Hand-over note after the customer visit: tube-launched observation aircraft

The customer runs coastal patrols from trucks and small boats. They want a small electric fixed-wing drone that is fired from a tube, watches an area, lands on grass and flies again. They expect to take 100 a year.

**Launcher.** Theirs is pneumatic, with a 124 mm bore and 1.1 m of clear length for the packed aircraft. It pushes at about 30 g and releases at 25 m/s. The launcher's maker supplies the sabot. They would also like to pack the aircraft in A-size sonobuoy containers, which are 914 mm long.

**Flight.**
- No more than 5.5 kg at launch.
- Payload up to 0.9 kg, and 24 minutes in the air with all of it.
- A light camera or the full payload, with no ballast to change.
- 90 km/h when needed, and it must survive a gust at that speed.
- Ready to fly half a second after leaving the tube.

**Handling.** There is no runway and no landing gear to fit. It will see sun and light rain. The crew must be able to make the packed aircraft electrically dead, and to charge it, without taking it apart. The propeller must never start in the tube. Their chargers suit 14.8 V packs.

**Price.** We should aim to build it for 6,000 euros without payload, with tooling paid back by the first year's hundred.

**Our means.** We are a small aircraft and precision-engineering firm with machining, sheet metal, printing and electronics assembly. Outside suppliers do laminating, moulding, casting, forging, drawn plastics and metals, springs, rubber, heat treatment and coatings.

# The design

**Getting enough wing into a 124 mm bore**

I start with lift. The camera and a second battery come to 0.78 kg, and the full payload replaces both. A 4.5 kg aircraft then becomes 4.5 − 0.78 + 0.9 = 4.6 kg, or 45 N. At 25 m/s the dynamic pressure is 383 Pa, so 0.15 m² of wing needs a lift coefficient of 0.8. That is comfortable just after release. With a maximum of 1.2 it stalls near 20 m/s.

The bore sets the chord. A folded panel lies about 42 mm from the axis, where the bore is 2 × √(62² − 42²) = 91 mm wide, so I take 90 mm. One wing of that chord would span 1.65 m. Hinged near the balance point, 300 mm behind the nose, its 825 mm panels would end 1,125 mm back, beyond the tube's clear length. Two wings in tandem solve this: 910 mm in front and 740 mm behind. The front pair folds aft over the fuselage and the rear pair folds forward under it. The panels of a pair are stacked 13 to 14 mm apart.

A round fuselage that left room for both stacks would be only 33 mm in diameter, too small for a useful pack. A slab 84 × 33 mm takes eight 21700 cells crosswise, in a pack 72 × 22.5 mm. The pod ahead of it is 97 mm across and holds the camera and the second pack. The propeller goes at the back, clear of the camera.

**Power**

At 23 m/s, with an assumed lift-to-drag ratio of 8 and 48 % overall efficiency, cruise takes 45 / 8 × 23 / 0.48 = 270 W. One 14.8 V, 121 Wh pack gives 27 minutes. The motor gives 0.3 N m continuously and 0.45 N m at peak. Cruise at 9,000 rpm and 80 % motor efficiency needs 216 W / 942 rad/s = 0.23 N m. The 10 × 8 inch blades fold, because their 254 mm circle could never enter the tube.

**Opening the wings, and stopping them**

A motor at each hinge would add mass and wiring for a single movement, so each wing has a music-wire torsion spring. The front ones give 0.6 N m open and 1.06 N m stowed. A front wing of about 0.32 kg, root fitting included, has an inertia near 0.015 kg m², so 0.83 N m on average swings it through 79° in about 0.22 s.

It arrives with 0.83 × 1.38 = 1.1 J, which has to go somewhere soft. A urethane pad in the hub gives about 10° against a 9 mm peg at radius 16. I allow 25 N m there, or 1.56 kN. On the cap's peg this acts 5.35 mm from the root and bends it to about 117 MPa, where 7075-T6 aluminium yields at about 500 MPa. The front frame's shorter peg sees about 103 MPa, and its 6061-T6 yields at about 275 MPa. A sprung plunger in the inner hub then drops into the outer one and locks the pair open.

For the gust I take a lift coefficient of 1.5 at 25 m/s. That is 575 Pa, or about 21 N on a front panel and 17 N on a rear one outside the fuselage. I allow 24 N, 260 mm from the pivot, and 17 N, at 230 mm. The front joiner is a hardened 6 mm rod. At the root fitting's end it sees 24 N × 200 mm = 4.8 N m, or about 230 MPa. Beyond it an 8 × 6 mm carbon tube carries on.

**Control surfaces with no room for linkages**

Flaps worked by horns and rods would put these outside the skin, and there is half a millimetre to spare in the bore. I turn each rear panel as a whole about its quarter chord, with an 8 mm thick servo inside the root fitting. A 4.5 mm shift of the lift takes 17 N × 4.5 mm = 0.08 N m. The two bushes stand 18.5 mm apart and carry 285 N between them, which adds 0.09 N m at a friction of 0.1. The servo gives 0.2 N m continuously and 0.5 N m at peak.

Its lead runs down the hollow rear post and out into a slack bay between the hubs. The post's 7 mm bore has grommets that still pass the 4 × 2.8 mm plugs.

**A tail that folds twice**

The fins reach 184 mm from the axis, so they must fold aft for the tube. They must also stay out of the running propeller and yet give way on the ground. A rigid lock would leave the fins to take the ground's blow. A spring and a round-nosed detent hold each fin instead, and let go at about 0.1 N m, or 0.65 N at the tip. The motor is stopped first, so that the blades trail.

**Making a hundred**

Laminated wings would be lighter, but they need moulds for each panel and hours of handwork. The price aim decides against them. All four panels share one hollow section in glass-filled nylon, drawn through one die and sawn to length, about 140 m a year. The fuselage is a second profile. Solid panels would weigh 1.3 kg together, so the section has three cells.

The pod barrel, tail shell, hatch, chin and tips are printed in ASA, which stands sunlight and needs no moulds. The nose cap is turned in aluminium because it meets the ground first and carries off the camera's heat.

The highly loaded pivots are turned and milled aluminium. The rear root fittings and fin holders are milled PBT-GF30, because mass at the tail has to be balanced in the nose. Flat parts are laser-cut. Motor, servos, batteries, autopilot, radio, camera and probe are bought.

A drawn profile's height may stray by 0.5 mm, so I don't trust it to clamp a frame. Both pivot frames stand on the belly with 1 mm of headroom. Longer bushes in the top skin are potted while screwed down, and bridge whatever gap there is.

**Wiring, assembly, service**

The rear pivot, battery tray and tail tray form one sled that slides in from behind. The tail follows, then the pod, with slack in the leads so that the motor's and the pod's plugs are mated first. The pod's battery goes in from the front, and the nose cap closes it. The motor controller sits in the tail, in air from a belly scoop that leaves by three slots on top.

The arming key is on the starboard flank, between the folded stacks. Without it every rail is dead, and the charger uses the same socket. A reed switch tells the autopilot that the starboard front wing is open. To fold the wings, a 3 mm rod through each cap pushes the plunger back.

**Against the brief**

- Bore 124 mm: 123 mm nominal, set by the lower rear panel's trailing edge. Half a millimetre a side is little, so every aircraft goes through a ring gauge; to be tested.
- Length 1.1 m: met, 975 mm from probe to folded blades.
- A-size container, 914 mm: missed by 61 mm, because fins and blades trail behind the spinner. Would the customer take a container with at least 975 mm inside?
- Mass 5.5 kg: met, 4.5 kg with camera and two packs, 4.6 kg with full payload.
- Payload 0.9 kg: met in mass, in place of the camera and the second pack; its hold at 30 g is to be tested.
- 24 minutes: 27 by the estimate above, which counts the motor alone. With 9 W for the payload and about 4 W for the electronics it is 121 Wh / 283 W, or under 26 minutes, with little reserve; to be tested.
- No ballast: I estimate balance at 301 to 307 mm and the neutral point at 315 to 320; to be tested in flight.
- 90 km/h: to be tested. The elevons have no mass balance, so flutter is the first thing to look for.
- Gust: the joiner sees 230 MPa, and hardened 420 steel yields above 1,000 MPa; the whole wing is to be load-tested.
- Ready in half a second: missed as now set. The wings open in about 0.22 s by estimate, and the throttle is freed after another 0.3 s above 15 m/s, at 0.22 + 0.3 = 0.52 s. The wait must be cut to 0.1 s, which would make that 0.32 s. Whether the fins are clear of the propeller by 0.32 s, and whether it pushes within the half second, is to be timed.
- 30 g: 4.6 kg presses with 1.35 kN, about 6 MPa in the tail boom's wall at the lead slot. The full path, with the sabot, is to be tested. The sabot must clear the trailing fins and blades.
- Grass landing: to be tested. A 20 m/s stall makes it fast.
- Sun and light rain: to be tested. The ASA shells are also painted. The fuselage is ventilated, not sealed, so the power board is lacquered after soldering, with its sockets' contacts masked.
- Dead and charged while packed: met through the flank socket, but only outside the tube. Nothing in the aircraft holds the sprung wings and fins folded there, so one could strike a face. Two hook-and-loop straps therefore come with each aircraft, and hold them whenever the tube doesn't. One goes round both pairs, midway between the pivots, where a front spring pulls with 1.06 N m / 0.187 m = 5.7 N, and the other round the fins. Each is put on or taken off at the tube's mouth, while the tube still holds part of what it ties; to be tested. There is no quick battery change, and at 2 A the two packs' 16.8 Ah take over eight hours.
- No start in the tube: missed. The key and wing switch are there, but the sequence, itself still to be tested, depends on autopilot firmware. That isn't enough: a circuit in the throttle lead, worked by the wing switch, must hold the controller at zero throttle while the wing is folded. The source of its zero-throttle pulses, its place and its leads have to be worked out. If the switch fails in flight, the motor stops.
- 14.8 V chargers: to be tested. An adapter lead for the arming socket comes with each aircraft. The chargers must start although a diode hides the packs' voltage from them.
- 6,000 euros: not costed, and neither is the tooling's payback over the first hundred. Both need prices for parts, dies and assembly hours. Two drawn profiles, printed shells and bought units serve the price aim.

**To do next**

The throttle lock, the two packing straps, the chargers' adapter lead and the power board's lacquer aren't in the model that follows; 1 to 3 hold up its release.

1. Build the throttle lock and try it against faulty firmware.
2. Try the straps while loading and unloading.
3. Cut the autopilot's wait to 0.1 s and time a launch with it.
4. Ask about the container.

design.py (build123d, millimetres) builds the pieces and their assembly, and ends with product, the parts list, where each made piece names the folder of its shop programs. Its other words: bodies: what moves as one, the first standing still; joins: how the copies of a body hold; joints: a tree, each at 0 in the pose drawn; stops: copies that meet at the end of a range; followers: pushed along until they touch; springs: their two ends; cables: drawn only; order: each copy with the way it comes from, and how far; show: about six seconds of the product at work; yearly: how many are made in a year; spec: the ratings, loads, sizes and flows of such a product; drives: what moves each axis; tools: tool points with their payload; balances: it walks, flies, swims or balances. Part 1 of 4:

FILE: design.py
"""Tube-launched tandem-wing surveillance drone, wings open.
x runs along the span to port, y aft from the nose tip, z up. Heights are given from the fuselage axis."""

from functools import cache
from math import asin, atan, cos, degrees, pi, radians, sin, sqrt, tan

from build123d import *


AXIS_Z = 131  # the lower fin tips stand on the floor
LEAD_IN, END_PLAY = 0.4, 0.05
PORT, STARBOARD = 1, -1
M2, M3 = dict(d=2, clear=2.4, sink=4.5), dict(d=3, clear=3.4, sink=6.8)  # ISO 10642 countersinks

POD_R, POD_WALL = 48.5, 4
LAP_Y, SEAM_Y, SHOULDER_Y, STEP_Y, POD_END = 69, 79, 121, 127, 141
LAP_R, LAP_GAP, SEAM_EDGE = 46, 0.1, 0.3
POD_TAPER = [(SHOULDER_Y, 47.9, 47.9, 0), (130, 46.9, 47.2, 0.6), (POD_END, 42.4, 44, 3)]  # y, half width, half height, centre
STEP_Z = 16.5
BAY_Y, BAY_R, BAY_EDGE, LEDGE_Y, LEDGE_R = 17.5, 36, 6, 42.5, 42.5  # the camera's room, and the ledge behind it that carries the shelf
NOSE_SCREW_Y, NOSE_SCREW_ANGLES, INSERT_D, INSERT_L = 74, (60, 120, 270), 4, 4
RIB_W, RIB_R, FOOT_R, FOOT_ANGLES = 8, 40.5, 29, (41, 139, 221, 319)  # four ribs guide the pod battery's corners and end in feet for it
WINDOW_DIP, WINDOW_LEAD, WINDOW_D, WINDOW_BORE, WINDOW_T, WINDOW_SEAT = 35, 25, 18, 15, 1.2, 46.5  # looks down and ahead to port
PROBE_Z, PROBE_D, PROBE_TIP_Y, PROBE_END_Y, PROBE_HEAD_D, PROBE_HEAD_L, STATIC_Y = 42, 5, -18, 45, 6, 8, 10
SPOT_D, SPOT_Y = 8, 31.5  # a spot face, filled by the probe's bond, where its hole would leave the dome with a feather edge
NIPPLE_D, NIPPLE_L, NIPPLE_PITCH, NOTCH_D, NOTCH_Z = 1.8, 6, 3.2, 10, 40.8  # the two hoses lie in a notch of the cap's wall
POD_SCREWS = [(x, z) for x in (-27.5, 27.5) for z in (3, -10.5)]
POD_DOWELS, POD_DOWEL_DEPTH, POD_DOWEL_OUT = [(x, -3.75) for x in (-27.5, 27.5)], 7, 2.5
POD_SOCKET_Z, SOCKET_HOLE, COLLAR_T, LEAD_HOLE = -7, 8.2, 1.2, (10, 22, -7.5, -0.5)  # x0, x1, z0, z1: it passes an XT30 plug
BACKPLATE, BACKPLATE_T = (-33.5, 33.5, -15.5, 8.5), 2  # it spreads the screws' load over the barrel's rear wall
GASKET_T, GASKET_SQUEEZE = 2, 0.3

# Payload
# Wings, fins and body together have their neutral point at y 315 to 320, and the aircraft balances at y 307, without ballast.
# The bay takes the light camera and a second battery, or a payload of 0.9 kg in place of both.
SHELF_T, SHELF_R, SHELF_SHOULDER, SHELF_W, SHELF_Z, SHELF_END, SHELF_BEND = 2.5, 42, 27, 30, 33.5, 120, 2.5
SHELF_SCREW_R, SHELF_SCREW_ANGLES, SHELF_TAP_DEPTH = 38.8, (0, 180, 270), 8
CAMERA_D, CAMERA_L = 70, 24
CAMERA_SCREWS = [(x, z) for x in (-14, 14) for z in (-12, 12)]
AERIAL_AT, CAMERA_LEAD_AT, SHELF_HOLE = (8, -32.3), (-8, -32.3), 5
MMCX_D, MMCX_NOSE, MMCX_BODY, MMCX_FERRULE = 2.4, 3.5, (3.5, 5.5), (2.2, 5)  # the transmitter's MMCX socket and its angled plug; diameter, length
# The video antenna stands in the plastic chin, behind the battery and under the frame, with only plastic between it and the ground
ANTENNA_D, ANTENNA_L, ANTENNA_Y, ANTENNA_Z, ANTENNA_SLOT, ANTENNA_ROOM = 11, 11, 143, -29, 7, 0.5
SENSOR_Y, SENSOR_PORT_Z, RECEIVER_Y, MODULE_PITCH = 82, 40, 106, 18
POD_BATTERY, POD_BATTERY_R = (66.5, 74, 60.5), 11.5  # eight 21700 cells lengthwise, in rows of three, two and three
POD_BUMPER, POD_BUMPER_W, POD_BUMPER_T, BUMPER_SQUEEZE = (64, 54), 8, 5, 1.7  # the foam takes up 0.8 either way in pack, barrel and cap together
XT30, XT30_Y = (5.2, 9, 10.2), 59

FLANK_R, HALF_H, CORNER_R, WALL = 42, 16.5, 5, 2
FRONT_Y, REAR_Y = 173, 546  # wing pivots; the tail seam lies at the rear one
TUBE_Y = POD_END + GASKET_T - GASKET_SQUEEZE
FLAT_W = sqrt((FLANK_R - CORNER_R) ** 2 - (HALF_H - CORNER_R) ** 2)
CHIN = [(TUBE_Y, 24), (150, 19.5), (158, 13), (166, 6), (FRONT_Y, 1.5)]  # y, depth under the belly
CHIN_EDGE = 0.6  # a land in place of a feather edge
SKIN_BUSH_D = 9  # a bonded metal bush takes each countersunk head, so that no screw wedges or squeezes a skin
# The frames and the tray's two nuts stand on the belly, and the profile's height may stray by 0.5. The top skin's longer bushes bridge the headroom:
# they are potted in their holes while screwed down on the waxed frame
HEADROOM = 1
FRAME_BELLY, FRAME_TOP = HALF_H - WALL, HALF_H - WALL - HEADROOM
TRAY_SCREWS = [(x, 265) for x in (-25.5, 25.5)]
BELLY_WASHER = (7, 3.2, 0.5)  # ISO 7089: it spreads a head's load on the skin, and keeps the tray screws' tips under the battery's floor
ARMING_Y, ARMING_KEY_D, ARMING_KEY_OUT, ARMING_HOLE = 410, 9, 6, 9.6
HATCH_W, HATCH_Y, HATCH_R, HATCH_GAP = 60, (316, 498), (12, 4), 0.3
TONGUE_W, TONGUE_L, TONGUE_T = 30, 4, 1.2
SCOOP_Y, SCOOP_W, SCOOP_DEPTH, SCOOP_WALL = (404, 480), (12, 34), 5.5, 1.2

# Tail
TAIL_Y, TAIL_TAPER, TAIL_END = REAR_Y + 0.1, (656, 708), 788  # the seam closes under the launch load
BOOM_R, BOOM_FLAT = 22, 20
VENT_Y, VENT_L, VENT_W, VENT_PITCH = 724, 24, 2.4, 4.4  # cooling air leaves on top
PHASE_SLOT_Y, PHASE_SLOT_W = (757, 779), 12  # the motor's leads and their plug enter the boom on top
MOUNT_Y, MOUNT_D, MOUNT_BORE, MOUNT_FLANGE_D, MOUNT_FLANGE_T, MOUNT_WEB = 750, 35.8, 16, 39, 2, 4
MOUNT_CORE, MOUNT_LOBE_D, MOUNT_LOBE_R = 26, 12.6, 9.4  # its hollow has a lobe for each of the motor's screws
MOTOR_PCD, MOTOR_D, MOTOR_L, SHAFT_D, SHAFT_L, SHAFT_FLAT = 25, 35, 40, 5, 8, 0.5  # 35 mm outrunner, four M3 on a 25 cross
MOTOR_Y = TAIL_END + MOUNT_FLANGE_T

# Equipment trays. Both are screwed to the rear frame, and the three slide in and out of the fuselage as one sled
TRAY_T, TRAY_W, TRAY_BEND, WEB_Y, TRAY_Z, DECK_Z = 1.5, 64, 1.5, 390, -13, 13
TRAY_WINDOW, TRAY_WINDOW_R = (-11, 11, -6.5, 6), 3  # x0, x1, z0, z1: the battery's leads pass through the lip and the web
BATTERY = (72, 180, 22.5)  # eight 21700 cells crosswise, which don't swell; both batteries are charged in place, through the arming socket
PAD_T, FLOOR_PAD_T, STRAP_T, STRAP_W, STRAP_Y = 1.5, 1, 0.8, 16, (235, 345)
FRAME_EAR_L, EAR_TAB_L, EAR_SCREW_Y, FRAME_EAR_Z, ARMING_EAR_L, ARMING_EAR_Z, EAR_RELIEF = 12, 12, 495, -4.5, 18, -8.5, 2
STANDOFF_L = 5
AUTOPILOT_AT, AUTOPILOT_PITCH = (-6, 411.5), 30.5
BOARD_Y, BOARD_SIZE, BOARD_T = 460, (62, 50), 1.6
BOARD_HOLES = [(-8, -21), (26, -21), (-26, 21), (26, 21)]
BOARD_PLUGS = dict(battery=(-21, -12.5), motor=(-13, 10.5), autopilot=(4.5, -21.3), payload=(17.3, -21.3), arming=(27, -8), servo_port=(4, 21.5), servo_starboard=(13, 21.5))
XT60, XT60_PITCH, XT60_PIN_HOLE = (15.6, 18.2, 8.2), 7.2, 2.7
TAIL_TRAY_Z, TAIL_TRAY_TOP, TAIL_TRAY_NECK = -12.5, 1, 30
TAIL_TRAY_SCREWS = [(x, -3.5) for x in (-27.5, 27.5)]
RADIO, CONTROLLER = (24, 28, 8), (28, 54, 11)
RADIO_AT, CONTROLLER_AT, TIE_Y, TIE_W = (-20, 611), (10, 625), (611, 640), 5

# Pivot unit, in its own frame: z points out of the fuselage and both panels fold toward +y
FRAME_W, FRAME_FLOOR, PILLAR_W, PILLAR_L = 64, 4, 9, 13.5
FRONT_FRAME, REAR_FRAME = (-32, 32), (-44, 58)
FRONT_HEIGHTS, REAR_HEIGHTS = (-FRAME_BELLY, FRAME_TOP), (-FRAME_TOP, FRAME_BELLY)  # the pillars' ends, and the floor's outer face
# Two screws under the chin hold the front frame's feet on the belly when the nose meets the ground, and two on top hold its rear end
FOOT_SCREWS, ROOF_SCREWS = [(x, FRONT_FRAME[0] + PILLAR_L) for x in (-27.5, 27.5)], [(x, 28) for x in (-27.5, 27.5)]
FOOT_HEAD_ROOM = (7.8, 2.5)  # the chin's recess for head and washer
BOSS_D, BOSS_Z, BOSS_T, BOSS_HOLLOW_R, BOSS_RIB_W, SEAT_D, SEAT_Z = 64, 19.8, 2.5, 28.5, 14, 32, -2
SKIN_SCREWS = [(x, y) for x in (-10, 10) for y in (-39, 39)]
PILLAR_SCREWS = [(x, y) for x in (-27.5, 27.5) for y in (-37, 51)]
HATCH_SCREWS = [(x, 53) for x in (-18, 18)]
POST_D, POST_BORE, POST_FLANGE_D, POST_FLANGE_T, POST_PCD, POST_PORT_D, POST_PLAY = 16, 7, 30, 3, 23, 7, 0.02
GROMMET_BORE, GROMMET_L = 5.4, 3.4  # it passes the servos' JST SH plugs, 4 x 2.8
WASHER_T, WASHER_D, HUB_PLAY = 0.8, 63, 0.1
SHIM_T = 0.6  # under each cap, picked from 0.2 to 1.0 in steps of 0.1 so that a feeler gauge finds 0.15 to 0.25 of end play in the stack
WASHER_PIN_ANGLE, WASHER_PIN_L, WASHER_PIN_OUT = 40, 6, 0.6  # a pin beside the plunger makes the middle washer turn with the inner hub
PORT_WASHER_BORE, SECOND_PIN_ANGLE = 23, -55  # the rear middle washer leaves the post's whole port open to the servos' plugs, and a second pin centres it
HUB_R, HUB_T, BUSH_D, BUSH_L = 33, 11, 18, 9
INNER_Z = BOSS_Z + WASHER_T + HUB_T  # the faces that the two hubs turn to each other
OUTER_Z = INNER_Z + WASHER_T + HUB_PLAY
CAP_Z = OUTER_Z + HUB_T + WASHER_T + HUB_PLAY + SHIM_T
CAP_D, CAP_T, CAP_EDGE, CAP_SLOPE, CAP_PILOT, CAP_PCD = 64, 3.6, 4.5, 30, 0.5, 9
# A front wing snaps open with 1.1 J. Its stop pad gives 10 degrees and passes up to 25 N m to the peg; hardened dowels lead that on through cap and post
STOP_R, PEG_D, PEG_L, TRACK_DEPTH, STOP_D, STOP_L = 16, 9, 7.9, 7.7, 9, 7
STOP_ANGLE = 2 * degrees(asin((PEG_D + STOP_D) / 4 / STOP_R))
# A rear wing arrives with 0.9 J. Its pad is a block that gives 13 degrees against the flat end of the track, and has room to bulge without pressing on the plastic walls
BLOCK_W, BLOCK_L, BLOCK_R, BLOCK_ANGLE, TRACK_CORNER = 6, 11, 14.8, 26, 1.5  # its middle line passes BLOCK_R from the pivot, BLOCK_ANGLE beyond the peg
CAP_PEG_L = PEG_L + SHIM_T
KEY_D, KEY_SEAT, KEY_L, KEY_PLAY, CAP_KEY_R, CAP_KEY_OUT, CAP_SEAT_DEPTH = 3, 2.98, 8, 0.03, 5.5, 2.4, 2.5
# Music wire, stressed to 70 % of its strength when stowed. The front springs give 0.6 N m open and 1.06 stowed, the rear ones 0.35 and 0.76
FRONT_SPRING = dict(hand=-1, wire=2, coil_r=25, turns=3.15, pitch=2.3, preload=105, groove=9.5, groove_r=(21.5, 28.8))  # the groove takes the coil unwound
REAR_SPRING = dict(hand=1, wire=1.8, coil_r=26, turns=2.5, pitch=2.2, preload=78, groove=7.7, groove_r=(22.4, 29.6))
LEG_TIP, LEG_SLOT_W, LEG_SWEEP_DEPTH = 14, 3.2, 2.7
LEG_PARK = 3.3  # a spring is wound up in its hub on the bench, and its fixed leg rests on a shoulder until the peg lifts it off
LATCH_D, LATCH_L, LATCH_BORE, LATCH_HOLLOW, LATCH_DEPTH, LATCH_CATCH, LATCH_ACCESS = 6, 9.9, 4.3, 5, 9.4, 2.5, 3.5
RELEASE_HOLE = 4  # the release rod's way through an outer hub; it leaves the plunger a whole face to catch on
FRONT_OVERRUN, REAR_OVERRUN = 20, 32  # degrees: the plunger drops in while both wings swing past open, and holds them as they come back
LATCH_TRAVEL = LATCH_DEPTH + WASHER_T + HUB_PLAY + LATCH_CATCH - LATCH_L
LATCH_SPRING = dict(wire=0.4, outer=4, active_coils=7, free_length=11.5, fitted_length=LATCH_HOLLOW + LATCH_TRAVEL)
MAGNET_D, MAGNET_T, MAGNET_ANGLE = 6, 4, 106
SWITCH_LEAD = 18  # degrees: with the wing open the magnet stands over one end of the reed, and it moves away from that end as the wing folds

CHORD, THICKNESS, CAMBER, CREST, TRAILING_T, SKIN = 90, 0.125, 0.02, 0.4, 0.9, 1
SPAR_AT, DOWEL_AT, CELLS = 0.25, 0.6, [(0.035, 0.19), (0.31, 0.56), (0.64, 0.88)]
SPAR_D, ROD_D, ROD_PLAY, DOWEL_D, GLUE_GAP = 8, 6, 0.04, 4, 0.1
SPAR_Y, DOWEL_Y = (SPAR_AT - 0.5) * CHORD, (DOWEL_AT - SPAR_AT) * CHORD
SWEEP, FRONT_CUFF, FRONT_TIP, REAR_CUFF, REAR_TIP = 11, 60, 457, 88, 370
RIB_T, PLUG_L, RIB_GAP = 2, 8, 1
JOINER_L, JOINER_DEPTH, DOWEL_L, DOWEL_DEPTH = 120, 28, 28, 14
FRONT = dict(FRONT_SPRING, fold=90 - SWEEP, sweep=SWEEP, incidence=4.5, cuff=FRONT_CUFF, full_chord=26, overrun=FRONT_OVERRUN)
REAR = dict(REAR_SPRING, fold=-90, sweep=0, incidence=1, cuff=REAR_CUFF, full_chord=40, overrun=REAR_OVERRUN)
FRONT_INNER = dict(FRONT, side=STARBOARD, inner=True, spar=5.9)  # spar: its distance from the hub's face
FRONT_OUTER = dict(FRONT, side=PORT, inner=False, spar=7.6)
REAR_INNER = dict(REAR, side=PORT, inner=True, spar=6.2)
REAR_OUTER = dict(REAR, side=STARBOARD, inner=False, spar=6.2)
WINGS = [FRONT_INNER, FRONT_OUTER, REAR_INNER, REAR_OUTER]

# Elevon drive: each rear panel turns as a whole about its spar
SERVO_X, SERVO_H, SERVO_L, SERVO_T, SERVO_NOSE, SPLINE_D, SPLINE_L = 34, 17, 23.5, 8, 5, 4, 5.5
SPLINE_ROOT, SPLINE_TEETH, SPLINE_PLAY = 3.5, 15, 0.04
SHAFT_X, SOCKET_END, SHAFT_CLEAR, ELEVON_SHAFT_END, ELEVON_THROW = 53, 57, 6.4, 150, 20
SLEEVE_X, SLEEVE_D, SLEEVE_L, SLEEVE_GAP = 61.5, 8, 8, 0.03  # two lined bushes, one at each end of the seat
PIN_D, PIN_L, PANEL_PIN_X = 2, 10, 112
NECK_X, NECK_D, NECK_W = 59, 4.4, 2.1  # a pin beside this neck keeps the shaft in; it is driven through, and the spline's bond warmed, to free panel and servo
BLISTER = [(10, 6), (10, -28), (24, -33), (86, -33), (86, 6)]  # the flat pad that carries the servo's cover and thickens the bushes' seat
COVER, COVER_DEPTH, COVER_SCREWS = (32, SLEEVE_X, -30.5, 3.5), 1.7, [(56.5, -9), (42, -0.4)]  # x0, x1, y0, y1
SLACK_R, SLACK_BAY_R, SLACK_BAY, LEAD_W, LEAD_DEPTH, LEAD_Y = 12, 19, (1, 3), 4, 1.8, -14

# Fins, in the holder's frame: x along the pin, y aft, z outward
FIN_Y, FIN_R, FIN_TIP_R, FIN_ANGLES = 786, 30, 184, (45, 135, 225, 315)
FIN_T, FIN_CHORD, FIN_HEEL, FIN_TAPER, FIN_TIP_W = 1.5, 18, 6, 34, 8
HOLDER_W, HOLDER_Y, HOLDER_TOP, HOLDER_EDGE, CHEEK_T, CHANNEL_Y = 18, (-78, 8), 6, 1, 1.6, -15
HOLDER_SCREW_Y, FLOOR_SCREW_Y, HOLLOW_Y, HOLLOW_W, HOLLOW_DEPTH = -30, -3, (-76.5, -35), 15, 14.5
FLOOR_SINK = 0.3  # the screw's head lies this far under the holder's floor
# A fin snaps open with 0.1 J. Its heel swings clear of the holder's floor and lands on a urethane pad, which stands on the boom
FIN_PAD_D, FIN_PAD_Y, FIN_PAD_TOP, HEEL_R = 6, -11, -4.5, 8
# The fin's toe passes a sprung, round-nosed pin as the fin opens. This detent and the spring keep the fin out of the propeller against 0.01 N m of air drag.
# They let go at about 0.1 N m, so the lower fins fold back when they touch the ground, and the aircraft lands on its belly
TOE_Y, TOE_LAND, TOE_RAMP_Y, TOE_PRESSURE_ANGLE = -13.8, 0.6, -11.8, 35
LOCK_D, LOCK_L, LOCK_PIN_D, LOCK_OUT, LOCK_TRAVEL = 4, 10, 3, 2.5, 2.3
FIN_PIN_D, FIN_PIN_HEAD, CLIP_GROOVE, CLIP_T, FIN_SLEEVE_D = 3, (5, 1), 2.3, 0.6, 8.5
FIN_WIRE_D, FIN_COIL_R, FIN_TURNS, FIN_PITCH, FIN_LEG, FIN_LEG_BEND, FIN_PRELOAD, FIN_LEG_HOLE = 0.9, 5.55, 4.5, 0.95, 7, 1.8, 55, 1.4

# Propeller
PROP_R, PROP_PITCH, PROP_ROLL, BLADE_PIN_R, BLADE_ROOT, BLADE_PIN_D = 127, 203, -13, 17, 8, 3  # folding blades with an 8 mm root and a 3 mm pin
BLADE_CHORDS = [(29, 9, 6), (38, 15, 4), (52, 22, 3.2), (70, 24, 2.8), (92, 21, 2.2), (112, 14, 1.6), (PROP_R, 6, 1)]  # radius, chord, thickness
HUB_D, HUB_L, STUD_D, STUD_L, SET_SCREW_Y, DRIVE_PIN_R = 16, 12, 6, 19, 4.5, 5.6
YOKE_L, YOKE_W, YOKE_T, YOKE_PLAY, YOKE_RELIEF = 45, 15, 10, 0.05, 2.5
SPINNER_L, SPINNER_NOSE_R, SPINNER_THREAD_L, TOMMY_Y, TOMMY_D = 40, 2.5, 12, 20, 3


# Helpers

def station(y):
    """The plane across the fuselage at y; its normal points forward."""
    return Plane.XZ.offset(-y)


def polar(r, angle):
    return r * cos(radians(angle)), r * sin(radians(angle))


def half_section(points):
    """Half of a round piece's section, from (radius, z) corners."""
    with BuildSketch(Plane.XZ) as sketch:
        Polygon(*points, align=None)
    return sketch.sketch


def bore(d, z0, z1, point=118):
    """Half section of a drilled hole that opens at z0 and has its full size as far as z1."""
    tip = d / 2 / tan(radians(point / 2)) * (1 if z1 > z0 else -1)
    return [(0, z0), (d / 2, z0), (d / 2, z1), (0, z1 + tip)]


def sleeve(outside, inside, length, edge=0.3):
    return [(inside / 2 + edge, 0), (outside / 2 - edge, 0), (outside / 2, edge), (outside / 2, length - edge), (outside / 2 - edge, length),
            (inside / 2 + edge, length), (inside / 2, length - edge), (inside / 2, edge)]


def turned(points, *bores):
    with BuildPart() as part:
        revolve(half_section(points), Axis.Z)
        for hole in bores:
            revolve(half_section(hole), Axis.Z, mode=Mode.SUBTRACT)
    return part.part


@cache
def drilled(d, depth, sink=0):
    """The room that a drill leaves under z = 0, with its point and its countersink."""
    mouth = [(0, 2), (sink / 2, 2), (sink / 2, 0), (d / 2, (d - sink) / 2)] if sink else [(0, 0.5), (d / 2, 0.5)]
    return turned(mouth + bore(d, 0, -depth)[2:])


def facing(point, normal):
    return Location(Plane(point, z_dir=normal))


def rounded_box(x0, x1, y0, y1, r, plane=Plane.XY):
    with BuildSketch(plane) as sketch:
        with Locations(((x0 + x1) / 2, (y0 + y1) / 2)):
            RectangleRounded(x1 - x0, y1 - y0, r)
    return sketch.sketch


def wire_along(points, d, lengths=120):
    """Round wire, swept through the points in short lengths."""
    middle = Spline(*points).edge()
    with BuildPart() as part:
        with BuildSketch(Plane(middle @ 0, z_dir=middle % 0)):
            Circle(d / 2)
        sweep(path=Wire([middle.trim(k / lengths, (k + 1) / lengths) for k in range(lengths)]))
    return part.part


def folded_strip(corners, t, radius, width):
    """Sheet of thickness t bent at the corners of a (y, z) line along its middle."""
    with BuildPart() as part:
        with BuildSketch(Plane.YZ):
            with BuildLine() as middle:
                FilletPolyline(*corners, radius=radius + t / 2)
            trace(middle.line.edges(), line_width=t)
        extrude(amount=width / 2, both=True)
    return part.part


# Pod. The nose cap and the camera have a frame of their own, in which z runs aft and y downward.

NOSE = Rot(-90, 0, 0)
WINDOW = Pos(0, 0, POD_R) * Rot(0, 0, WINDOW_DIP) * Rot(0, 90 + WINDOW_LEAD, 0)
NOSE_SCREWS = [Rot(0, 0, -a) * Pos(POD_R, 0, NOSE_SCREW_Y) * Rot(0, 90, 0) for a in NOSE_SCREW_ANGLES]
SHELF_SCREWS = [polar(SHELF_SCREW_R, a) for a in SHELF_SCREW_ANGLES]
NOSE_ROOM = [(LAP_R, SEAM_Y), (LAP_R, LAP_Y), (LEDGE_R, LAP_Y), (LEDGE_R, LEDGE_Y), (BAY_R, LEDGE_Y), (BAY_R, BAY_Y + BAY_EDGE), (BAY_R - BAY_EDGE, BAY_Y), (0, BAY_Y)]
WINDOW_DEPTH = BAY_R - 1


def nose_section():
    with BuildSketch(Plane.XZ) as sketch:
        with BuildLine():
            dome = CenterArc((0, POD_R), POD_R, -90, 90)
            Polyline(dome @ 1, (POD_R, SEAM_Y - SEAM_EDGE), (POD_R - SEAM_EDGE, SEAM_Y), *NOSE_ROOM, dome @ 0)
        make_face()
    return sketch.sketch


@cache
def make_nose_cap():
    with BuildPart() as part:
        revolve(nose_section(), Axis.Z)
        with BuildSketch(Plane.XY.offset(LEDGE_Y)), Locations((0, -NOTCH_Z)):
            Circle(NOTCH_D / 2)
        extrude(amount=LAP_Y - LEDGE_Y, mode=Mode.SUBTRACT)
        with BuildSketch(), Locations((0, -PROBE_Z)):
            Circle(SPOT_D / 2)
        extrude(amount=SPOT_Y, mode=Mode.SUBTRACT)
        with Locations((0, -PROBE_Z, LEDGE_Y)):
            add(drilled(PROBE_D + GLUE_GAP, LEDGE_Y), mode=Mode.SUBTRACT)
        with Locations(*[(x, -z, LEDGE_Y) for x, z in SHELF_SCREWS]):
            add(drilled(M3["d"], SHELF_TAP_DEPTH), mode=Mode.SUBTRACT)
        with Locations(WINDOW * Pos(0, 0, POD_R)):
            CounterBoreHole(WINDOW_BORE / 2, WINDOW_D / 2 + GLUE_GAP, POD_R - WINDOW_SEAT, POD_R - WINDOW_DEPTH)
        with Locations(*NOSE_SCREWS):
            add(drilled(M3["clear"], POD_WALL, M3["sink"]), mode=Mode.SUBTRACT)
    return part.part


def barrel_body(inset):
    """The barrel's outside, or the room inside it: a round length, a taper to the fuselage, and a step that clears the front hubs."""
    shoulder_r = POD_TAPER[0][1] - inset
    with BuildPart() as part:
        for y, r in ((LAP_Y, shoulder_r) if inset else (SEAM_Y, POD_R), (SHOULDER_Y, shoulder_r)):
            with BuildSketch(station(y)):
                Circle(r)
        loft()
        for k, (y, half_w, half_h, centre) in enumerate(POD_TAPER):
            with BuildSketch(station(y - inset * k / 2)), Locations((0, centre)):
                Ellipse(half_w - inset, half_h - inset) if k else Circle(half_w - inset)
        loft()
        with Locations((0, STEP_Y - inset, STEP_Z - inset)):
            Box(4 * POD_R, POD_R, POD_R, align=(Align.CENTER, Align.MIN, Align.MIN), mode=Mode.SUBTRACT)
    return part.part


SHELF_BACK = LEDGE_Y + SHELF_T
POD_BATTERY_Y = SHELF_BACK + POD_BUMPER_T - BUMPER_SQUEEZE
FOOT_Y, BACKPLATE_Y = POD_BATTERY_Y + POD_BATTERY[1], POD_END - POD_WALL - BACKPLATE_T


def barrel_room():
    with BuildPart() as part:
        add(barrel_body(POD_WALL))
        for y, r, angles in ((LAP_Y, RIB_R, NOSE_SCREW_ANGLES + FOOT_ANGLES), (FOOT_Y, FOOT_R, FOOT_ANGLES)):
            with BuildSketch(station(y)), Locations(*[Location(polar(r, a), a) for a in angles]):
                Rectangle(POD_R - r, RIB_W, align=(Align.MIN, Align.CENTER))
            extrude(amount=y - POD_END, mode=Mode.SUBTRACT)
    return part.part


def lead_hole(grow=0):
    x0, x1, z0, z1 = LEAD_HOLE
    return rounded_box(x0 - grow, x1 + grow, z0 - grow, z1 + grow, 2 + grow)


def rear_wall_holes(grow=0):
    with BuildSketch() as sketch:
        with Locations(*POD_SCREWS):
            Circle(M3["clear"] / 2)
        with Locations((0, POD_SOCKET_Z)):
            Circle(SOCKET_HOLE / 2)
        add(lead_hole(grow))
    return sketch.sketch


@cache
def make_pod_barrel():
    with BuildPart() as part:
        add(barrel_body(0))
        with BuildSketch(station(SEAM_Y)):
            Circle(LAP_R - LAP_GAP)
        extrude(amount=SEAM_Y - LAP_Y - LAP_GAP)
        add(barrel_room(), mode=Mode.SUBTRACT)
        extrude(station(POD_END - POD_WALL) * (lead_hole(COLLAR_T) - lead_hole()), BACKPLATE_T)
        with BuildSketch(station(POD_END)):
            add(rear_wall_holes())
            with Locations(*POD_DOWELS):
                Circle(KEY_D / 2 + 0.15)
            with Locations((0, ANTENNA_Z)):
                Rectangle(ANTENNA_SLOT, ANTENNA_L + 2 * GLUE_GAP)
        extrude(amount=POD_WALL, mode=Mode.SUBTRACT)
        with Locations((0, ANTENNA_Y, ANTENNA_Z)):
            Cylinder(ANTENNA_D / 2 + GLUE_GAP, ANTENNA_L + 2 * GLUE_GAP, mode=Mode.SUBTRACT)
        with Locations(*[NOSE * at for at in NOSE_SCREWS]):
            add(drilled(INSERT_D, POD_R - RIB_R + 1), mode=Mode.SUBTRACT)
    return part.part


def backplate_outline():
    """A collar of the barrel lines its hole for the leads."""
    with BuildSketch() as sketch:
        add(rounded_box(*BACKPLATE, 4))
        add(rear_wall_holes(grow=COLLAR_T + 0.3), mode=Mode.SUBTRACT)
    return sketch.sketch


def make_pod_backplate():
    with BuildPart() as part:
        extrude(backplate_outline(), BACKPLATE_T)
    return part.part


def make_window():
    with BuildPart() as part:
        with BuildSketch():
            Circle(WINDOW_D / 2)
        extrude(amount=WINDOW_T)
    return part.part


def tube_stock(outside, inside, length):
    with BuildPart() as part:
        with BuildSketch():
            Circle(outside / 2)
            Circle(inside / 2, mode=Mode.SUBTRACT)
        extrude(amount=length)
    return part.part


def gasket_outline():
    with BuildSketch() as sketch:
        with Locations((0, POD_TAPER[-1][3])):
            Ellipse(*POD_TAPER[-1][1:3])
        split(bisect_by=Plane.XZ.offset(-HALF_H), keep=Keep.TOP)
        with Locations((0, HALF_H - FRAME_BELLY)):
            Rectangle(FRAME_W + 0.4, 2 * HALF_H + 0.4, mode=Mode.SUBTRACT)
        with Locations((0, ANTENNA_Z)):
            Rectangle(ANTENNA_D + 2 * ANTENNA_ROOM, ANTENNA_L + 2 * ANTENNA_ROOM, mode=Mode.SUBTRACT)
    return sketch.sketch


def make_pod_gasket():
    with BuildPart() as part:
        extrude(gasket_outline(), GASKET_T)
    return part.part


MODULE_SCREWS = [(x, y) for x in (-MODULE_PITCH / 2, MODULE_PITCH / 2) for y in (SENSOR_Y, RECEIVER_Y)]
SHELF_LINE = [(LEDGE_Y + SHELF_T / 2, -SHELF_R), (LEDGE_Y + SHELF_T / 2, SHELF_Z - SHELF_T / 2), (SHELF_END, SHELF_Z - SHELF_T / 2)]
SUNK_IN_SHELF = [facing((x, SHELF_BACK, z), (0, 1, 0)) for x, z in CAMERA_SCREWS] + [facing((x, y, SHELF_Z - SHELF_T), (0, 0, -1)) for x, y in MODULE_SCREWS]


def shelf_face():
    """The shelf seen from ahead: a round plate, and the arm that rises from it."""
    with BuildSketch() as sketch:
        Circle(SHELF_R)
        split(bisect_by=Plane.XZ.offset(-SHELF_SHOULDER), keep=Keep.TOP)
        Rectangle(SHELF_W, SHELF_R, align=(Align.CENTER, Align.MIN))
        with Locations(*SHELF_SCREWS):
            Circle(M3["clear"] / 2, mode=Mode.SUBTRACT)
        with Locations(AERIAL_AT, CAMERA_LEAD_AT):
            Circle(SHELF_HOLE / 2, mode=Mode.SUBTRACT)
    return sketch.sketch


def make_payload_shelf():
    """The camera is screwed flat to its plate, which takes the launch load and leads the heat into the cap. Its arm carries the modules under the plastic barrel."""
    with BuildPart() as part:
        add(folded_strip(SHELF_LINE, SHELF_T, SHELF_BEND, 3 * SHELF_R))
        extrude(station(POD_END) * shelf_face(), POD_END, mode=Mode.INTERSECT)
        with Locations(*SUNK_IN_SHELF):
            add(drilled(M3["clear"], SHELF_T + 1, M3["sink"]), mode=Mode.SUBTRACT)
    return part.part


def pod_bumper_outline():
    width, height = POD_BUMPER
    with BuildSketch() as sketch:
        RectangleRounded(width, height, POD_BATTERY_R)
        RectangleRounded(width - 2 * POD_BUMPER_W, height - 2 * POD_BUMPER_W, POD_BATTERY_R - POD_BUMPER_W, mode=Mode.SUBTRACT)
    return sketch.sketch


def make_pod_bumper():
    with BuildPart() as part:
        extrude(pod_bumper_outline(), POD_BUMPER_T)
    return part.part


# Fuselage and tail

def hull_section(blend=0.0, inset=0.0, plane=Plane.XY):
    """The fuselage's section: at blend 0 the slab, at 1 the round boom with a flat for each fin holder."""
    corner = Vector(FLAT_W, HALF_H - CORNER_R)
    out, up, r = corner.normalized(), Vector(0, 1), CORNER_R - inset
    slab = [Vector(0, HALF_H - inset), corner + up * r, corner + (up + out).normalized() * r, corner + out * r, Vector(FLANK_R - inset, 0)]
    mid, half = Vector(polar(BOOM_FLAT - inset, 45)), Vector(polar(sqrt((BOOM_R - inset) ** 2 - (BOOM_FLAT - inset) ** 2), 135))
    boom = [Vector(0, BOOM_R - inset), mid + half, mid, mid - half, Vector(BOOM_R - inset, 0)]
    quarter = [a + (b - a) * blend for a, b in zip(slab, boom)]
    right = quarter + [Vector(p.X, -p.Y) for p in quarter[-2::-1]]
    ring = right[1:] + [Vector(-p.X, p.Y) for p in right[-2::-1]] + [right[1]]
    with BuildSketch(plane) as sketch:
        with BuildLine():
            for a, b, c in zip(ring[::2], ring[1::2], ring[2::2]):
                ThreePointArc(c, b, a) if (b - a).cross(c - b).length > 1e-6 else Line(c, a)
        make_face()
    return sketch.sketch


def hatch_outline(gap=0.0, plane=Plane.XY):
    with BuildSketch(plane) as sketch:
        with Locations((0, sum(HATCH_Y) / 2)):
            Rectangle(HATCH_W - 2 * gap, HATCH_Y[1] - HATCH_Y[0] - 2 * gap)
        front, rear = sketch.vertices().group_by(Axis.Y)
        fillet(front, HATCH_R[0] - gap)
        fillet(sketch.vertices().group_by(Axis.Y)[-1], HATCH_R[1] - gap)
    return sketch.sketch


def rear_screws(places, forward, side):
    """Where the rear frame's screws pass through the top (1) or the belly (-1), ahead of the seam or behind it."""
    return [facing((x, REAR_Y - y, side * HALF_H), (0, 0, side)) for x, y in places if (y > 0) == forward]


TUBE_TOP_SCREWS = [facing((x, FRONT_Y + y, HALF_H), (0, 0, 1)) for x, y in ROOF_SCREWS] + rear_screws(PILLAR_SCREWS, True, 1)
TUBE_UNDER_SCREWS = rear_screws(SKIN_SCREWS, True, -1)
TAIL_TOP_SCREWS, TAIL_UNDER_SCREWS = rear_screws(PILLAR_SCREWS, False, 1), rear_screws(SKIN_SCREWS, False, -1)
TUBE_SCREWS, TAIL_SCREWS = TUBE_TOP_SCREWS + TUBE_UNDER_SCREWS, TAIL_TOP_SCREWS + TAIL_UNDER_SCREWS
FOOT_PLACES = [facing((x, FRONT_Y + y, -HALF_H), (0, 0, -1)) for x, y in FOOT_SCREWS]
BELLY_SCREWS = [facing((x, y, -HALF_H), (0, 0, -1)) for x, y in TRAY_SCREWS]
HATCH_PLACES = rear_screws(HATCH_SCREWS, True, -1)
ARMING_PORT = facing((-FLANK_R, ARMING_Y, 0), (-1, 0, 0))
BOSS_HOLE, SKIN_BUSH_HOLE = BOSS_D + 0.4, SKIN_BUSH_D + 2 * GLUE_GAP
SKIN_BUSH = [(M3["sink"] / 2, 0), (SKIN_BUSH_D / 2, 0), (SKIN_BUSH_D / 2, -WALL), (M3["clear"] / 2, -WALL), (M3["clear"] / 2, (M3["clear"] - M3["sink"]) / 2)]
SPACER_L = WALL + HEADROOM
SPACER_BUSH = [*SKIN_BUSH[:2], (SKIN_BUSH_D / 2, LEAD_IN - SPACER_L), (SKIN_BUSH_D / 2 - LEAD_IN, -SPACER_L), (M3["clear"] / 2, -SPACER_L), SKIN_BUSH[-1]]


def make_skin_bush():
    return turned(SKIN_BUSH)


def make_spacer_bush():
    return turned(SPACER_BUSH)


@cache
def make_fuselage_tube():
    with BuildPart() as part:
        extrude(hull_section(plane=station(TUBE_Y)), TUBE_Y - REAR_Y)
        extrude(hull_section(0, WALL, station(TUBE_Y)), TUBE_Y - REAR_Y, mode=Mode.SUBTRACT)
        with BuildSketch(), Locations((0, FRONT_Y - BOSS_D / 2)):
            SlotCenterToCenter(BOSS_D, BOSS_HOLE, rotation=90)
        extrude(amount=HALF_H, mode=Mode.SUBTRACT)
        with BuildSketch():
            add(hatch_outline())
            with Locations((0, REAR_Y)):
                Circle(BOSS_HOLE / 2)
        extrude(amount=-HALF_H, mode=Mode.SUBTRACT)
        for places, d in ((TUBE_SCREWS, SKIN_BUSH_HOLE), (BELLY_SCREWS + FOOT_PLACES, M3["clear"]), ([ARMING_PORT], ARMING_HOLE)):
            with Locations(*places):
                add(drilled(d, 2 * WALL), mode=Mode.SUBTRACT)
    return part.part


def make_chin_fairing():
    with BuildPart() as part:
        for y, depth in CHIN:
            with BuildSketch(station(y)):
                with BuildLine():
                    arc = ThreePointArc((-FLAT_W, -HALF_H - CHIN_EDGE), (0, -HALF_H - depth), (FLAT_W, -HALF_H - CHIN_EDGE))
                    Polyline(arc @ 1, (FLAT_W, -HALF_H), (-FLAT_W, -HALF_H), arc @ 0)
                make_face()
        loft()
        with Locations((0, ANTENNA_Y, ANTENNA_Z)):
            Box(ANTENNA_D + 2 * ANTENNA_ROOM, ANTENNA_D + 2 * ANTENNA_ROOM, ANTENNA_L + 2 * ANTENNA_ROOM, mode=Mode.SUBTRACT)
        with BuildSketch(Plane.XY.offset(-HALF_H)), Locations(*[(x, FRONT_Y + y) for x, y in FOOT_SCREWS]):
            Circle(FOOT_HEAD_ROOM[0] / 2)
        extrude(amount=-FOOT_HEAD_ROOM[1], mode=Mode.SUBTRACT)
    return part.part


def scoop(grow):
    """The ramp that leads cooling air in, or the bulge that it makes inside the hatch."""
    (y0, y1), (w0, w1) = SCOOP_Y, SCOOP_W
    with BuildPart() as part:
        for y, width, depth in ((y0 - grow, w0, 0.3), (y1, w1, SCOOP_DEPTH)):
            with BuildSketch(station(y)), Locations((0, -HALF_H)):
                Rectangle(width + 2 * grow, depth + grow, align=(Align.CENTER, Align.MIN))
        loft()
    return part.part


def make_belly_hatch():
    with BuildPart() as part:
        extrude(hatch_outline(HATCH_GAP, Plane.XY.offset(-HALF_H)), WALL)
        extrude(rounded_box(-TONGUE_W / 2, TONGUE_W / 2, HATCH_Y[0] - TONGUE_L, HATCH_Y[0] + 3 * TONGUE_L, 3, Plane.XY.offset(WALL - HALF_H)), TONGUE_T)
        add(scoop(SCOOP_WALL))
        add(scoop(0), mode=Mode.SUBTRACT)
        with Locations(*HATCH_PLACES):
            add(drilled(M3["clear"], 2 * WALL), mode=Mode.SUBTRACT)
    return part.part


def tail_body(inset):
    y0, y1 = TAIL_TAPER
    with BuildPart() as part:
        extrude(hull_section(0, inset, station(TAIL_Y)), TAIL_Y - y0)
        loft([hull_section(t * t * (3 - 2 * t), inset, station(y0 + (y1 - y0) * t)) for t in (0, 0.25, 0.5, 0.75, 1)])
        extrude(hull_section(1, inset, station(y1)), y1 - TAIL_END)
    return part.part


HOLDERS = [Pos(0, FIN_Y, 0) * Rot(0, a, 0) * Pos(0, 0, FIN_R) for a in FIN_ANGLES]
HOLDER_SCREWS = (HOLDER_SCREW_Y, FLOOR_SCREW_Y)


@cache
def make_tail_shell():
    with BuildPart() as part:
        add(tail_body(0))
        add(tail_body(WALL), mode=Mode.SUBTRACT)
        with BuildSketch(), Locations((0, REAR_Y)):
            Circle(BOSS_HOLE / 2 + 0.2)
        extrude(amount=-HALF_H, mode=Mode.SUBTRACT)
        with BuildSketch(), Locations((0, VENT_Y)), GridLocations(VENT_PITCH, 0, 3, 1):
            SlotOverall(VENT_L, VENT_W, rotation=90)
        extrude(amount=2 * BOOM_R, mode=Mode.SUBTRACT)
        extrude(rounded_box(-PHASE_SLOT_W / 2, PHASE_SLOT_W / 2, *PHASE_SLOT_Y, 3), 2 * BOOM_R, mode=Mode.SUBTRACT)
        with Locations(*TAIL_SCREWS):
            add(drilled(SKIN_BUSH_HOLE, 2 * WALL), mode=Mode.SUBTRACT)
        with Locations(*[at * Pos(0, y, BOOM_FLAT - FIN_R) for at in HOLDERS for y in HOLDER_SCREWS]):
            add(drilled(M3["clear"], 2 * WALL), mode=Mode.SUBTRACT)
    return part.part


DECK_END = REAR_Y - REAR_FRAME[1]
BOARD = Pos(0, BOARD_Y, DECK_Z - STANDOFF_L) * Rot(0, 180, 0)
STANDOFFS = [(AUTOPILOT_AT[0] + i * AUTOPILOT_PITCH / 2, AUTOPILOT_AT[1] + j * AUTOPILOT_PITCH / 2) for i in (-1, 1) for j in (-1, 1)]
STANDOFFS += [(-x, BOARD_Y + y) for x, y in BOARD_HOLES]
CLINCH_HOLE = 4.2
LIP_Y = WEB_Y - BATTERY[1] - 2 * PAD_T  # the lip's inner face
TRAY_LINE = [(LIP_Y - TRAY_T / 2, DECK_Z - TRAY_T), (LIP_Y - TRAY_T / 2, TRAY_Z + TRAY_T / 2), (WEB_Y + TRAY_T / 2, TRAY_Z + TRAY_T / 2), (WEB_Y + TRAY_T / 2, DECK_Z - TRAY_T / 2),
             (DECK_END, DECK_Z - TRAY_T / 2)]
EAR_X, EAR_ROOT = TRAY_W / 2 + TRAY_T, TRAY_W / 2 - TRAY_BEND - 1
EARS = [(side, DECK_END - FRAME_EAR_L, DECK_END, FRAME_EAR_Z) for side in (PORT, STARBOARD)]  # side, from y, to y, lower edge
EARS += [(STARBOARD, ARMING_Y - ARMING_EAR_L / 2, ARMING_Y + ARMING_EAR_L / 2, ARMING_EAR_Z)]
EAR_SCREWS = [facing((side * EAR_X, EAR_SCREW_Y, 0), (side, 0, 0)) for side in (PORT, STARBOARD)]
ARMING = facing((-EAR_X, ARMING_Y, 0), (-1, 0, 0))


def ear_line(low):
    return [(EAR_ROOT, DECK_Z - TRAY_T / 2), (EAR_X - TRAY_T / 2, DECK_Z - TRAY_T / 2), (EAR_X - TRAY_T / 2, low)]


def make_equipment_tray():
    """Battery floor between a lip for the landing and a web for the launch, and a deck for the boards.
    Two ears of the deck are screwed to the rear frame, and a third carries the arming socket."""
    with BuildPart() as part:
        add(folded_strip(TRAY_LINE, TRAY_T, TRAY_BEND, TRAY_W))
        for side, y0, y1, low in EARS:
            with BuildSketch(), Locations((side * EAR_X, (y0 + y1) / 2)):
                Rectangle(2 * (EAR_X - EAR_ROOT), y1 - y0 + 2 * EAR_RELIEF)
            extrude(amount=DECK_Z, mode=Mode.SUBTRACT)
            add(Pos(0, (y0 + y1) / 2) * Rot(0, 0, -90 * side) * folded_strip(ear_line(low), TRAY_T, TRAY_BEND, y1 - y0))
        with Locations(*[(side * (EAR_X - TRAY_T / 2), DECK_END + EAR_TAB_L / 2, 0) for side in (PORT, STARBOARD)]):
            Box(TRAY_T, EAR_TAB_L, -2 * FRAME_EAR_Z)
        for places, d in ((EAR_SCREWS, M3["clear"]), ([ARMING], SOCKET_HOLE)):
            with Locations(*places):
                add(drilled(d, TRAY_T + 1), mode=Mode.SUBTRACT)
        for z, holes in ((TRAY_Z, TRAY_SCREWS), (DECK_Z - TRAY_T, STANDOFFS)):
            with BuildSketch(Plane.XY.offset(z)), Locations(*holes):
                Circle(CLINCH_HOLE / 2)
            extrude(amount=TRAY_T, mode=Mode.SUBTRACT)
        extrude(rounded_box(*TRAY_WINDOW, TRAY_WINDOW_R, station(WEB_Y + TRAY_T)), WEB_Y - LIP_Y + 2 * TRAY_T, mode=Mode.SUBTRACT)
    return part.part


def pad_outline():
    return rounded_box(-TRAY_W / 2, TRAY_W / 2, LIP_Y + TRAY_BEND, WEB_Y - TRAY_BEND, 0.5)


def make_battery_pad():
    with BuildPart() as part:
        extrude(pad_outline(), FLOOR_PAD_T)
    return part.part


def bumper_outline():
    """One covers the web and one the lip. Its window is smaller than theirs, so that the leads bear on rubber."""
    x0, x1, z0, z1 = TRAY_WINDOW
    with BuildSketch() as sketch:
        add(rounded_box(-TRAY_W / 2, TRAY_W / 2, TRAY_Z + TRAY_T + TRAY_BEND, DECK_Z - TRAY_T, 0.5))
        add(rounded_box(x0 + 0.5, x1 - 0.5, z0 + 0.5, z1 - 0.5, TRAY_WINDOW_R - 0.5), mode=Mode.SUBTRACT)
    return sketch.sketch


def make_battery_bumper():
    with BuildPart() as part:
        extrude(bumper_outline(), PAD_T)
    return part.part


FRAME_END = REAR_Y - REAR_FRAME[0]
TAIL_TRAY_END, TAIL_EAR_ROOT = TIE_Y[1] + 2 * TIE_W, FRAME_END + TRAY_T + TRAY_BEND + 1
TAIL_TRAY_LINE = [(FRAME_END + TRAY_T / 2, TAIL_TRAY_TOP), (FRAME_END + TRAY_T / 2, TAIL_TRAY_Z + TRAY_T / 2), (TAIL_TRAY_END, TAIL_TRAY_Z + TRAY_T / 2)]


def tail_tray_plan(start):
    """An ear for each pillar, a pad for the radio and a neck for the controller, with a slot for the first tie."""
    half, ear, radio_end = FRAME_W / 2, FRAME_W / 2 - PILLAR_W, RADIO_AT[1] + RADIO[1] / 2
    left, right = CONTROLLER_AT[0] - TAIL_TRAY_NECK / 2, CONTROLLER_AT[0] + TAIL_TRAY_NECK / 2
    with BuildSketch() as sketch:
        Polygon((ear, start), (half, start), (half, TAIL_EAR_ROOT + 4), (right, TAIL_EAR_ROOT + 11), (right, TAIL_TRAY_END), (left, TAIL_TRAY_END), (left, radio_end + 8),
                (left - 8, radio_end), (-half, radio_end), (-half, start), (-ear, start), (-ear, TAIL_EAR_ROOT), (ear, TAIL_EAR_ROOT), align=None)
        with Locations((left - 1, TIE_Y[0])):
            SlotOverall(TIE_W + 3, 2, rotation=90, mode=Mode.SUBTRACT)
    return sketch.sketch


def make_tail_tray():
    with BuildPart() as part:
        add(folded_strip(TAIL_TRAY_LINE, TRAY_T, TRAY_BEND, FRAME_W))
        extrude(tail_tray_plan(FRAME_END - 1), HALF_H, both=True, mode=Mode.INTERSECT)
        with BuildSketch(station(FRAME_END)), Locations(*TAIL_TRAY_SCREWS):
            Circle(M3["clear"] / 2)
        extrude(amount=-TRAY_T, mode=Mode.SUBTRACT)
    return part.part


def make_power_board():
    with BuildPart() as part:
        with BuildSketch():
            Rectangle(*BOARD_SIZE)
            with Locations(*BOARD_HOLES):
                Circle(1.6, mode=Mode.SUBTRACT)
            with Locations(BOARD_PLUGS["battery"], BOARD_PLUGS["motor"]), GridLocations(XT60_PITCH, 0, 2, 1):
                Circle(XT60_PIN_HOLE / 2, mode=Mode.SUBTRACT)
        extrude(amount=BOARD_T)
    return part.part


# Pivot unit

POST_SCREWS = [polar(POST_PCD / 2, a) for a in (45, 135, 225, 315)]
EAR_TAPS = [facing((side * FRAME_W / 2, REAR_Y - EAR_SCREW_Y, 0), (side, 0, 0)) for side in (PORT, STARBOARD)]
CAP_SCREWS = [polar(CAP_PCD / 2, a) for a in (90, 210, 330)]
CAP_KEYS, POST_KEY = [polar(CAP_KEY_R, a) for a in (30, 150, 270)], polar(POST_PCD / 2, 270)

TAP_DEPTH, EAR_TAP_DEPTH, CAP_KEY_DEPTH, POST_KEY_DEPTH = 9, 7, KEY_L - CAP_KEY_OUT + 0.8, KEY_L - POST_FLANGE_T + 0.8


def frame_pillars(ends, lobes=()):
    """The four corner pillars that span the fuselage's height; a lobe lengthens one round a screw."""
    with BuildSketch() as sketch:
        with Locations(*[(side * (FRAME_W - PILLAR_W) / 2, y) for side in (-1, 1) for y in (ends[0] + PILLAR_L / 2, ends[1] - PILLAR_L / 2)]):
            Rectangle(PILLAR_W, PILLAR_L)
        for at in lobes:
            with Locations(at):
                Circle(PILLAR_W / 2)
    return sketch.sketch


def boss_hollow():
    """It leaves a rib under the peg."""
    with BuildSketch() as sketch:
        Circle(BOSS_HOLLOW_R)
        Circle(SEAT_D / 2, mode=Mode.SUBTRACT)
        Rectangle(BOSS_RIB_W, BOSS_D, align=(Align.CENTER, Align.MIN), mode=Mode.SUBTRACT)
        fillet(sketch.vertices().filter_by(lambda v: v.Y > 1), 4.5)
    return sketch.sketch


def peg(z, way, length):
    """The stop peg, which also anchors the spring."""
    end = length * way
    return Pos(0, STOP_R, z) * turned([(0, 0), (PEG_D / 2, 0), (PEG_D / 2, end - LEAD_IN * way), (PEG_D / 2 - LEAD_IN, end), (0, end)])


def pivot_frame(ends, heights, lobes=()):
    foot, face = heights
    with BuildPart() as part:
        with BuildSketch(Plane.XY.offset(face)), Locations((0, sum(ends) / 2)):
            Rectangle(FRAME_W, ends[1] - ends[0])
        extrude(amount=-FRAME_FLOOR)
        extrude(Pos(0, 0, foot) * frame_pillars(ends, lobes), face - foot)
        with BuildSketch(Plane.XY.offset(face)):
            Circle(BOSS_D / 2 - 0.1)
        extrude(amount=BOSS_Z - face)
        with BuildSketch(Plane.XY.offset(SEAT_Z)):
            Circle(SEAT_D / 2)
        extrude(amount=face - SEAT_Z)
        extrude(boss_hollow(), BOSS_Z - BOSS_T, mode=Mode.SUBTRACT)
        add(peg(BOSS_Z, 1, PEG_L))
        with Locations(facing((*POST_KEY, SEAT_Z), (0, 0, -1))):
            add(drilled(KEY_SEAT, POST_KEY_DEPTH), mode=Mode.SUBTRACT)
        with Locations(facing((0, 0, SEAT_Z), (0, 0, -1))):
            add(drilled(POST_D, BOSS_Z - SEAT_Z, POST_D + 2 * LEAD_IN), mode=Mode.SUBTRACT)
        with Locations(*[facing((x, y, SEAT_Z), (0, 0, -1)) for x, y in POST_SCREWS]):
            add(drilled(M3["d"], TAP_DEPTH), mode=Mode.SUBTRACT)
    return part.part


@cache
def make_front_frame():
    with BuildPart() as part:
        add(pivot_frame(FRONT_FRAME, FRONT_HEIGHTS, FOOT_SCREWS))
        with Locations(*[facing((x, y, -FRAME_BELLY), (0, 0, -1)) for x, y in FOOT_SCREWS], *[Pos(x, y, FRAME_TOP) for x, y in ROOF_SCREWS]):
            add(drilled(M3["d"], TAP_DEPTH), mode=Mode.SUBTRACT)
        with Locations(*[facing((x, FRONT_FRAME[0], z), (0, -1, 0)) for x, z in POD_SCREWS]):
            add(drilled(M3["d"], TAP_DEPTH), mode=Mode.SUBTRACT)
        with Locations(*[facing((x, FRONT_FRAME[0], z), (0, -1, 0)) for x, z in POD_DOWELS]):
            add(drilled(KEY_SEAT, POD_DOWEL_DEPTH), mode=Mode.SUBTRACT)
    return part.part


@cache
def make_rear_frame():
    with BuildPart() as part:
        add(pivot_frame(REAR_FRAME, REAR_HEIGHTS))
        with Locations(*[(x, y, FRAME_BELLY) for x, y in SKIN_SCREWS + HATCH_SCREWS]):
            add(drilled(M3["d"], FRAME_FLOOR + 1), mode=Mode.SUBTRACT)
        with Locations(*[facing((x, y, -FRAME_TOP), (0, 0, -1)) for x, y in PILLAR_SCREWS]):
            add(drilled(M3["d"], TAP_DEPTH), mode=Mode.SUBTRACT)
        with Locations(*[facing((x, REAR_FRAME[0], -z), (0, -1, 0)) for x, z in TAIL_TRAY_SCREWS]):
            add(drilled(M3["d"], TAP_DEPTH), mode=Mode.SUBTRACT)
        with Locations(*EAR_TAPS):
            add(drilled(M3["d"], EAR_TAP_DEPTH), mode=Mode.SUBTRACT)
    return part.part


POST_TOP, POST_PORT_Z, POST_TAP_DEPTH = CAP_Z + CAP_PILOT, (INNER_Z + OUTER_Z) / 2, 7
POST = [(0, SEAT_Z - POST_FLANGE_T), (POST_FLANGE_D / 2 - LEAD_IN, SEAT_Z - POST_FLANGE_T), (POST_FLANGE_D / 2, SEAT_Z - POST_FLANGE_T + LEAD_IN), (POST_FLANGE_D / 2, SEAT_Z),
        ((POST_D - POST_PLAY) / 2, SEAT_Z), ((POST_D - POST_PLAY) / 2, POST_TOP - LEAD_IN), (POST_D / 2 - LEAD_IN, POST_TOP), (0, POST_TOP)]
POST_BORE_END = POST_PORT_Z + POST_PORT_D / 2


@cache
def make_pivot_post():
    with BuildPart() as part:
        add(turned(POST, bore(POST_BORE, SEAT_Z - POST_FLANGE_T, POST_BORE_END, 140)))
        with Locations(facing((0, POST_D / 2, POST_PORT_Z), (0, 1, 0))):
            add(drilled(POST_PORT_D, POST_D / 2), mode=Mode.SUBTRACT)
        with Locations(*[(x, y, SEAT_Z) for x, y in POST_SCREWS]):
            add(drilled(M3["clear"], POST_FLANGE_T + 1), mode=Mode.SUBTRACT)
        with Locations(*[(x, y, POST_TOP) for x, y in CAP_SCREWS]):
            add(drilled(M3["d"], POST_TAP_DEPTH), mode=Mode.SUBTRACT)
        with Locations(*[(x, y, POST_TOP) for x, y in CAP_KEYS]):
            add(drilled(KEY_SEAT, CAP_KEY_DEPTH), mode=Mode.SUBTRACT)
        with Locations((*POST_KEY, SEAT_Z)):
            add(drilled(KEY_D + KEY_PLAY, POST_FLANGE_T + 1), mode=Mode.SUBTRACT)
    return part.part


@cache
def make_pivot_cap():
    with BuildPart() as part:
        add(turned([(0, CAP_PILOT), (POST_D / 2 + 0.03, CAP_PILOT), (POST_D / 2 + 0.03, 0), (CAP_D / 2, 0), (CAP_D / 2, CAP_T - CAP_EDGE * tan(radians(CAP_SLOPE))),
                    (CAP_D / 2 - CAP_EDGE, CAP_T), (0, CAP_T)]))
        add(peg(0, -1, CAP_PEG_L))
        with BuildSketch(Plane.XY.offset(CAP_PILOT)), Locations(*CAP_KEYS):
            Circle((KEY_D + KEY_PLAY) / 2)
        extrude(amount=CAP_SEAT_DEPTH, mode=Mode.SUBTRACT)
        with Locations(*[(x, y, CAP_T) for x, y in CAP_SCREWS]):
            add(drilled(M3["clear"], CAP_T, M3["sink"]), mode=Mode.SUBTRACT)
        with Locations((0, -STOP_R, CAP_T)):
            add(drilled(LATCH_ACCESS, CAP_T + 1), mode=Mode.SUBTRACT)
    return part.part


def washer_outline():
    with BuildSketch() as sketch:
        Circle(WASHER_D / 2)
        Circle(POST_D / 2 + 0.2, mode=Mode.SUBTRACT)
        for y, d in ((STOP_R, PEG_D), (-STOP_R, LATCH_D)):
            with Locations((0, y)):
                Circle(d / 2 + 0.2, mode=Mode.SUBTRACT)
        with Locations(*[polar(STOP_R, 270 + turn * WASHER_PIN_ANGLE) for turn in (-1, 1)]):
            Circle(KEY_D / 2 + 0.1, mode=Mode.SUBTRACT)
    return sketch.sketch


def make_thrust_washer():
    with BuildPart() as part:
        extrude(washer_outline(), WASHER_T)
    return part.part


def port_washer_outline():
    with BuildSketch() as sketch:
        Circle(WASHER_D / 2)
        Circle(PORT_WASHER_BORE / 2, mode=Mode.SUBTRACT)
        with Locations((0, -STOP_R)):
            Circle(LATCH_D / 2 + 0.3, mode=Mode.SUBTRACT)
        with Locations(*[polar(STOP_R, 270 - angle) for angle in (WASHER_PIN_ANGLE, SECOND_PIN_ANGLE)]):
            Circle(KEY_D / 2 + 0.1, mode=Mode.SUBTRACT)
    return sketch.sketch


def make_rear_middle_washer():
    with BuildPart() as part:
        extrude(port_washer_outline(), WASHER_T)
    return part.part


def shim_outline():
    """The cap's peg keeps it from turning, and the release rod passes through it."""
    with BuildSketch() as sketch:
        Circle(WASHER_D / 2)
        for y, d in ((0, POST_D), (STOP_R, PEG_D), (-STOP_R, LATCH_D)):
            with Locations((0, y)):
                Circle(d / 2 + 0.2, mode=Mode.SUBTRACT)
    return sketch.sketch


def make_pivot_shim():
    with BuildPart() as part:
        extrude(shim_outline(), SHIM_T)
    return part.part


HUB_BUSH = sleeve(BUSH_D + 0.09, POST_D + 0.15, BUSH_L)  # pressing closes the bore by 0.09
LATCH = [(0, LATCH_L), (LATCH_D / 2 - LEAD_IN, LATCH_L), (LATCH_D / 2 - 0.025, LATCH_L - LEAD_IN), (LATCH_D / 2 - 0.025, 0.2), (LATCH_D / 2 - 0.2, 0), (0, 0)]


def make_hub_bush():
    return turned(HUB_BUSH)


def make_stop_pad():
    with BuildPart() as part:
        with BuildSketch():
            Circle(STOP_D / 2)
        extrude(amount=STOP_L)
    return part.part


def make_rear_stop_pad():
    with BuildPart() as part:
        with BuildSketch():
            Rectangle(BLOCK_W, STOP_L)
        extrude(amount=BLOCK_L)
    return part.part


def make_lead_grommet():
    return tube_stock(POST_BORE, GROMMET_BORE, GROMMET_L)


def make_latch_plunger():
    return turned(LATCH, [(0, 0), (LATCH_BORE / 2, 0), (LATCH_BORE / 2, LATCH_HOLLOW), (0, LATCH_HOLLOW)])


def make_latch_spring():
    return tube_stock(LATCH_SPRING["outer"], LATCH_SPRING["outer"] - 2 * LATCH_SPRING["wire"], LATCH_SPRING["fitted_length"])


def leg_bend(spring):
    return (PEG_D + spring["wire"]) / 2
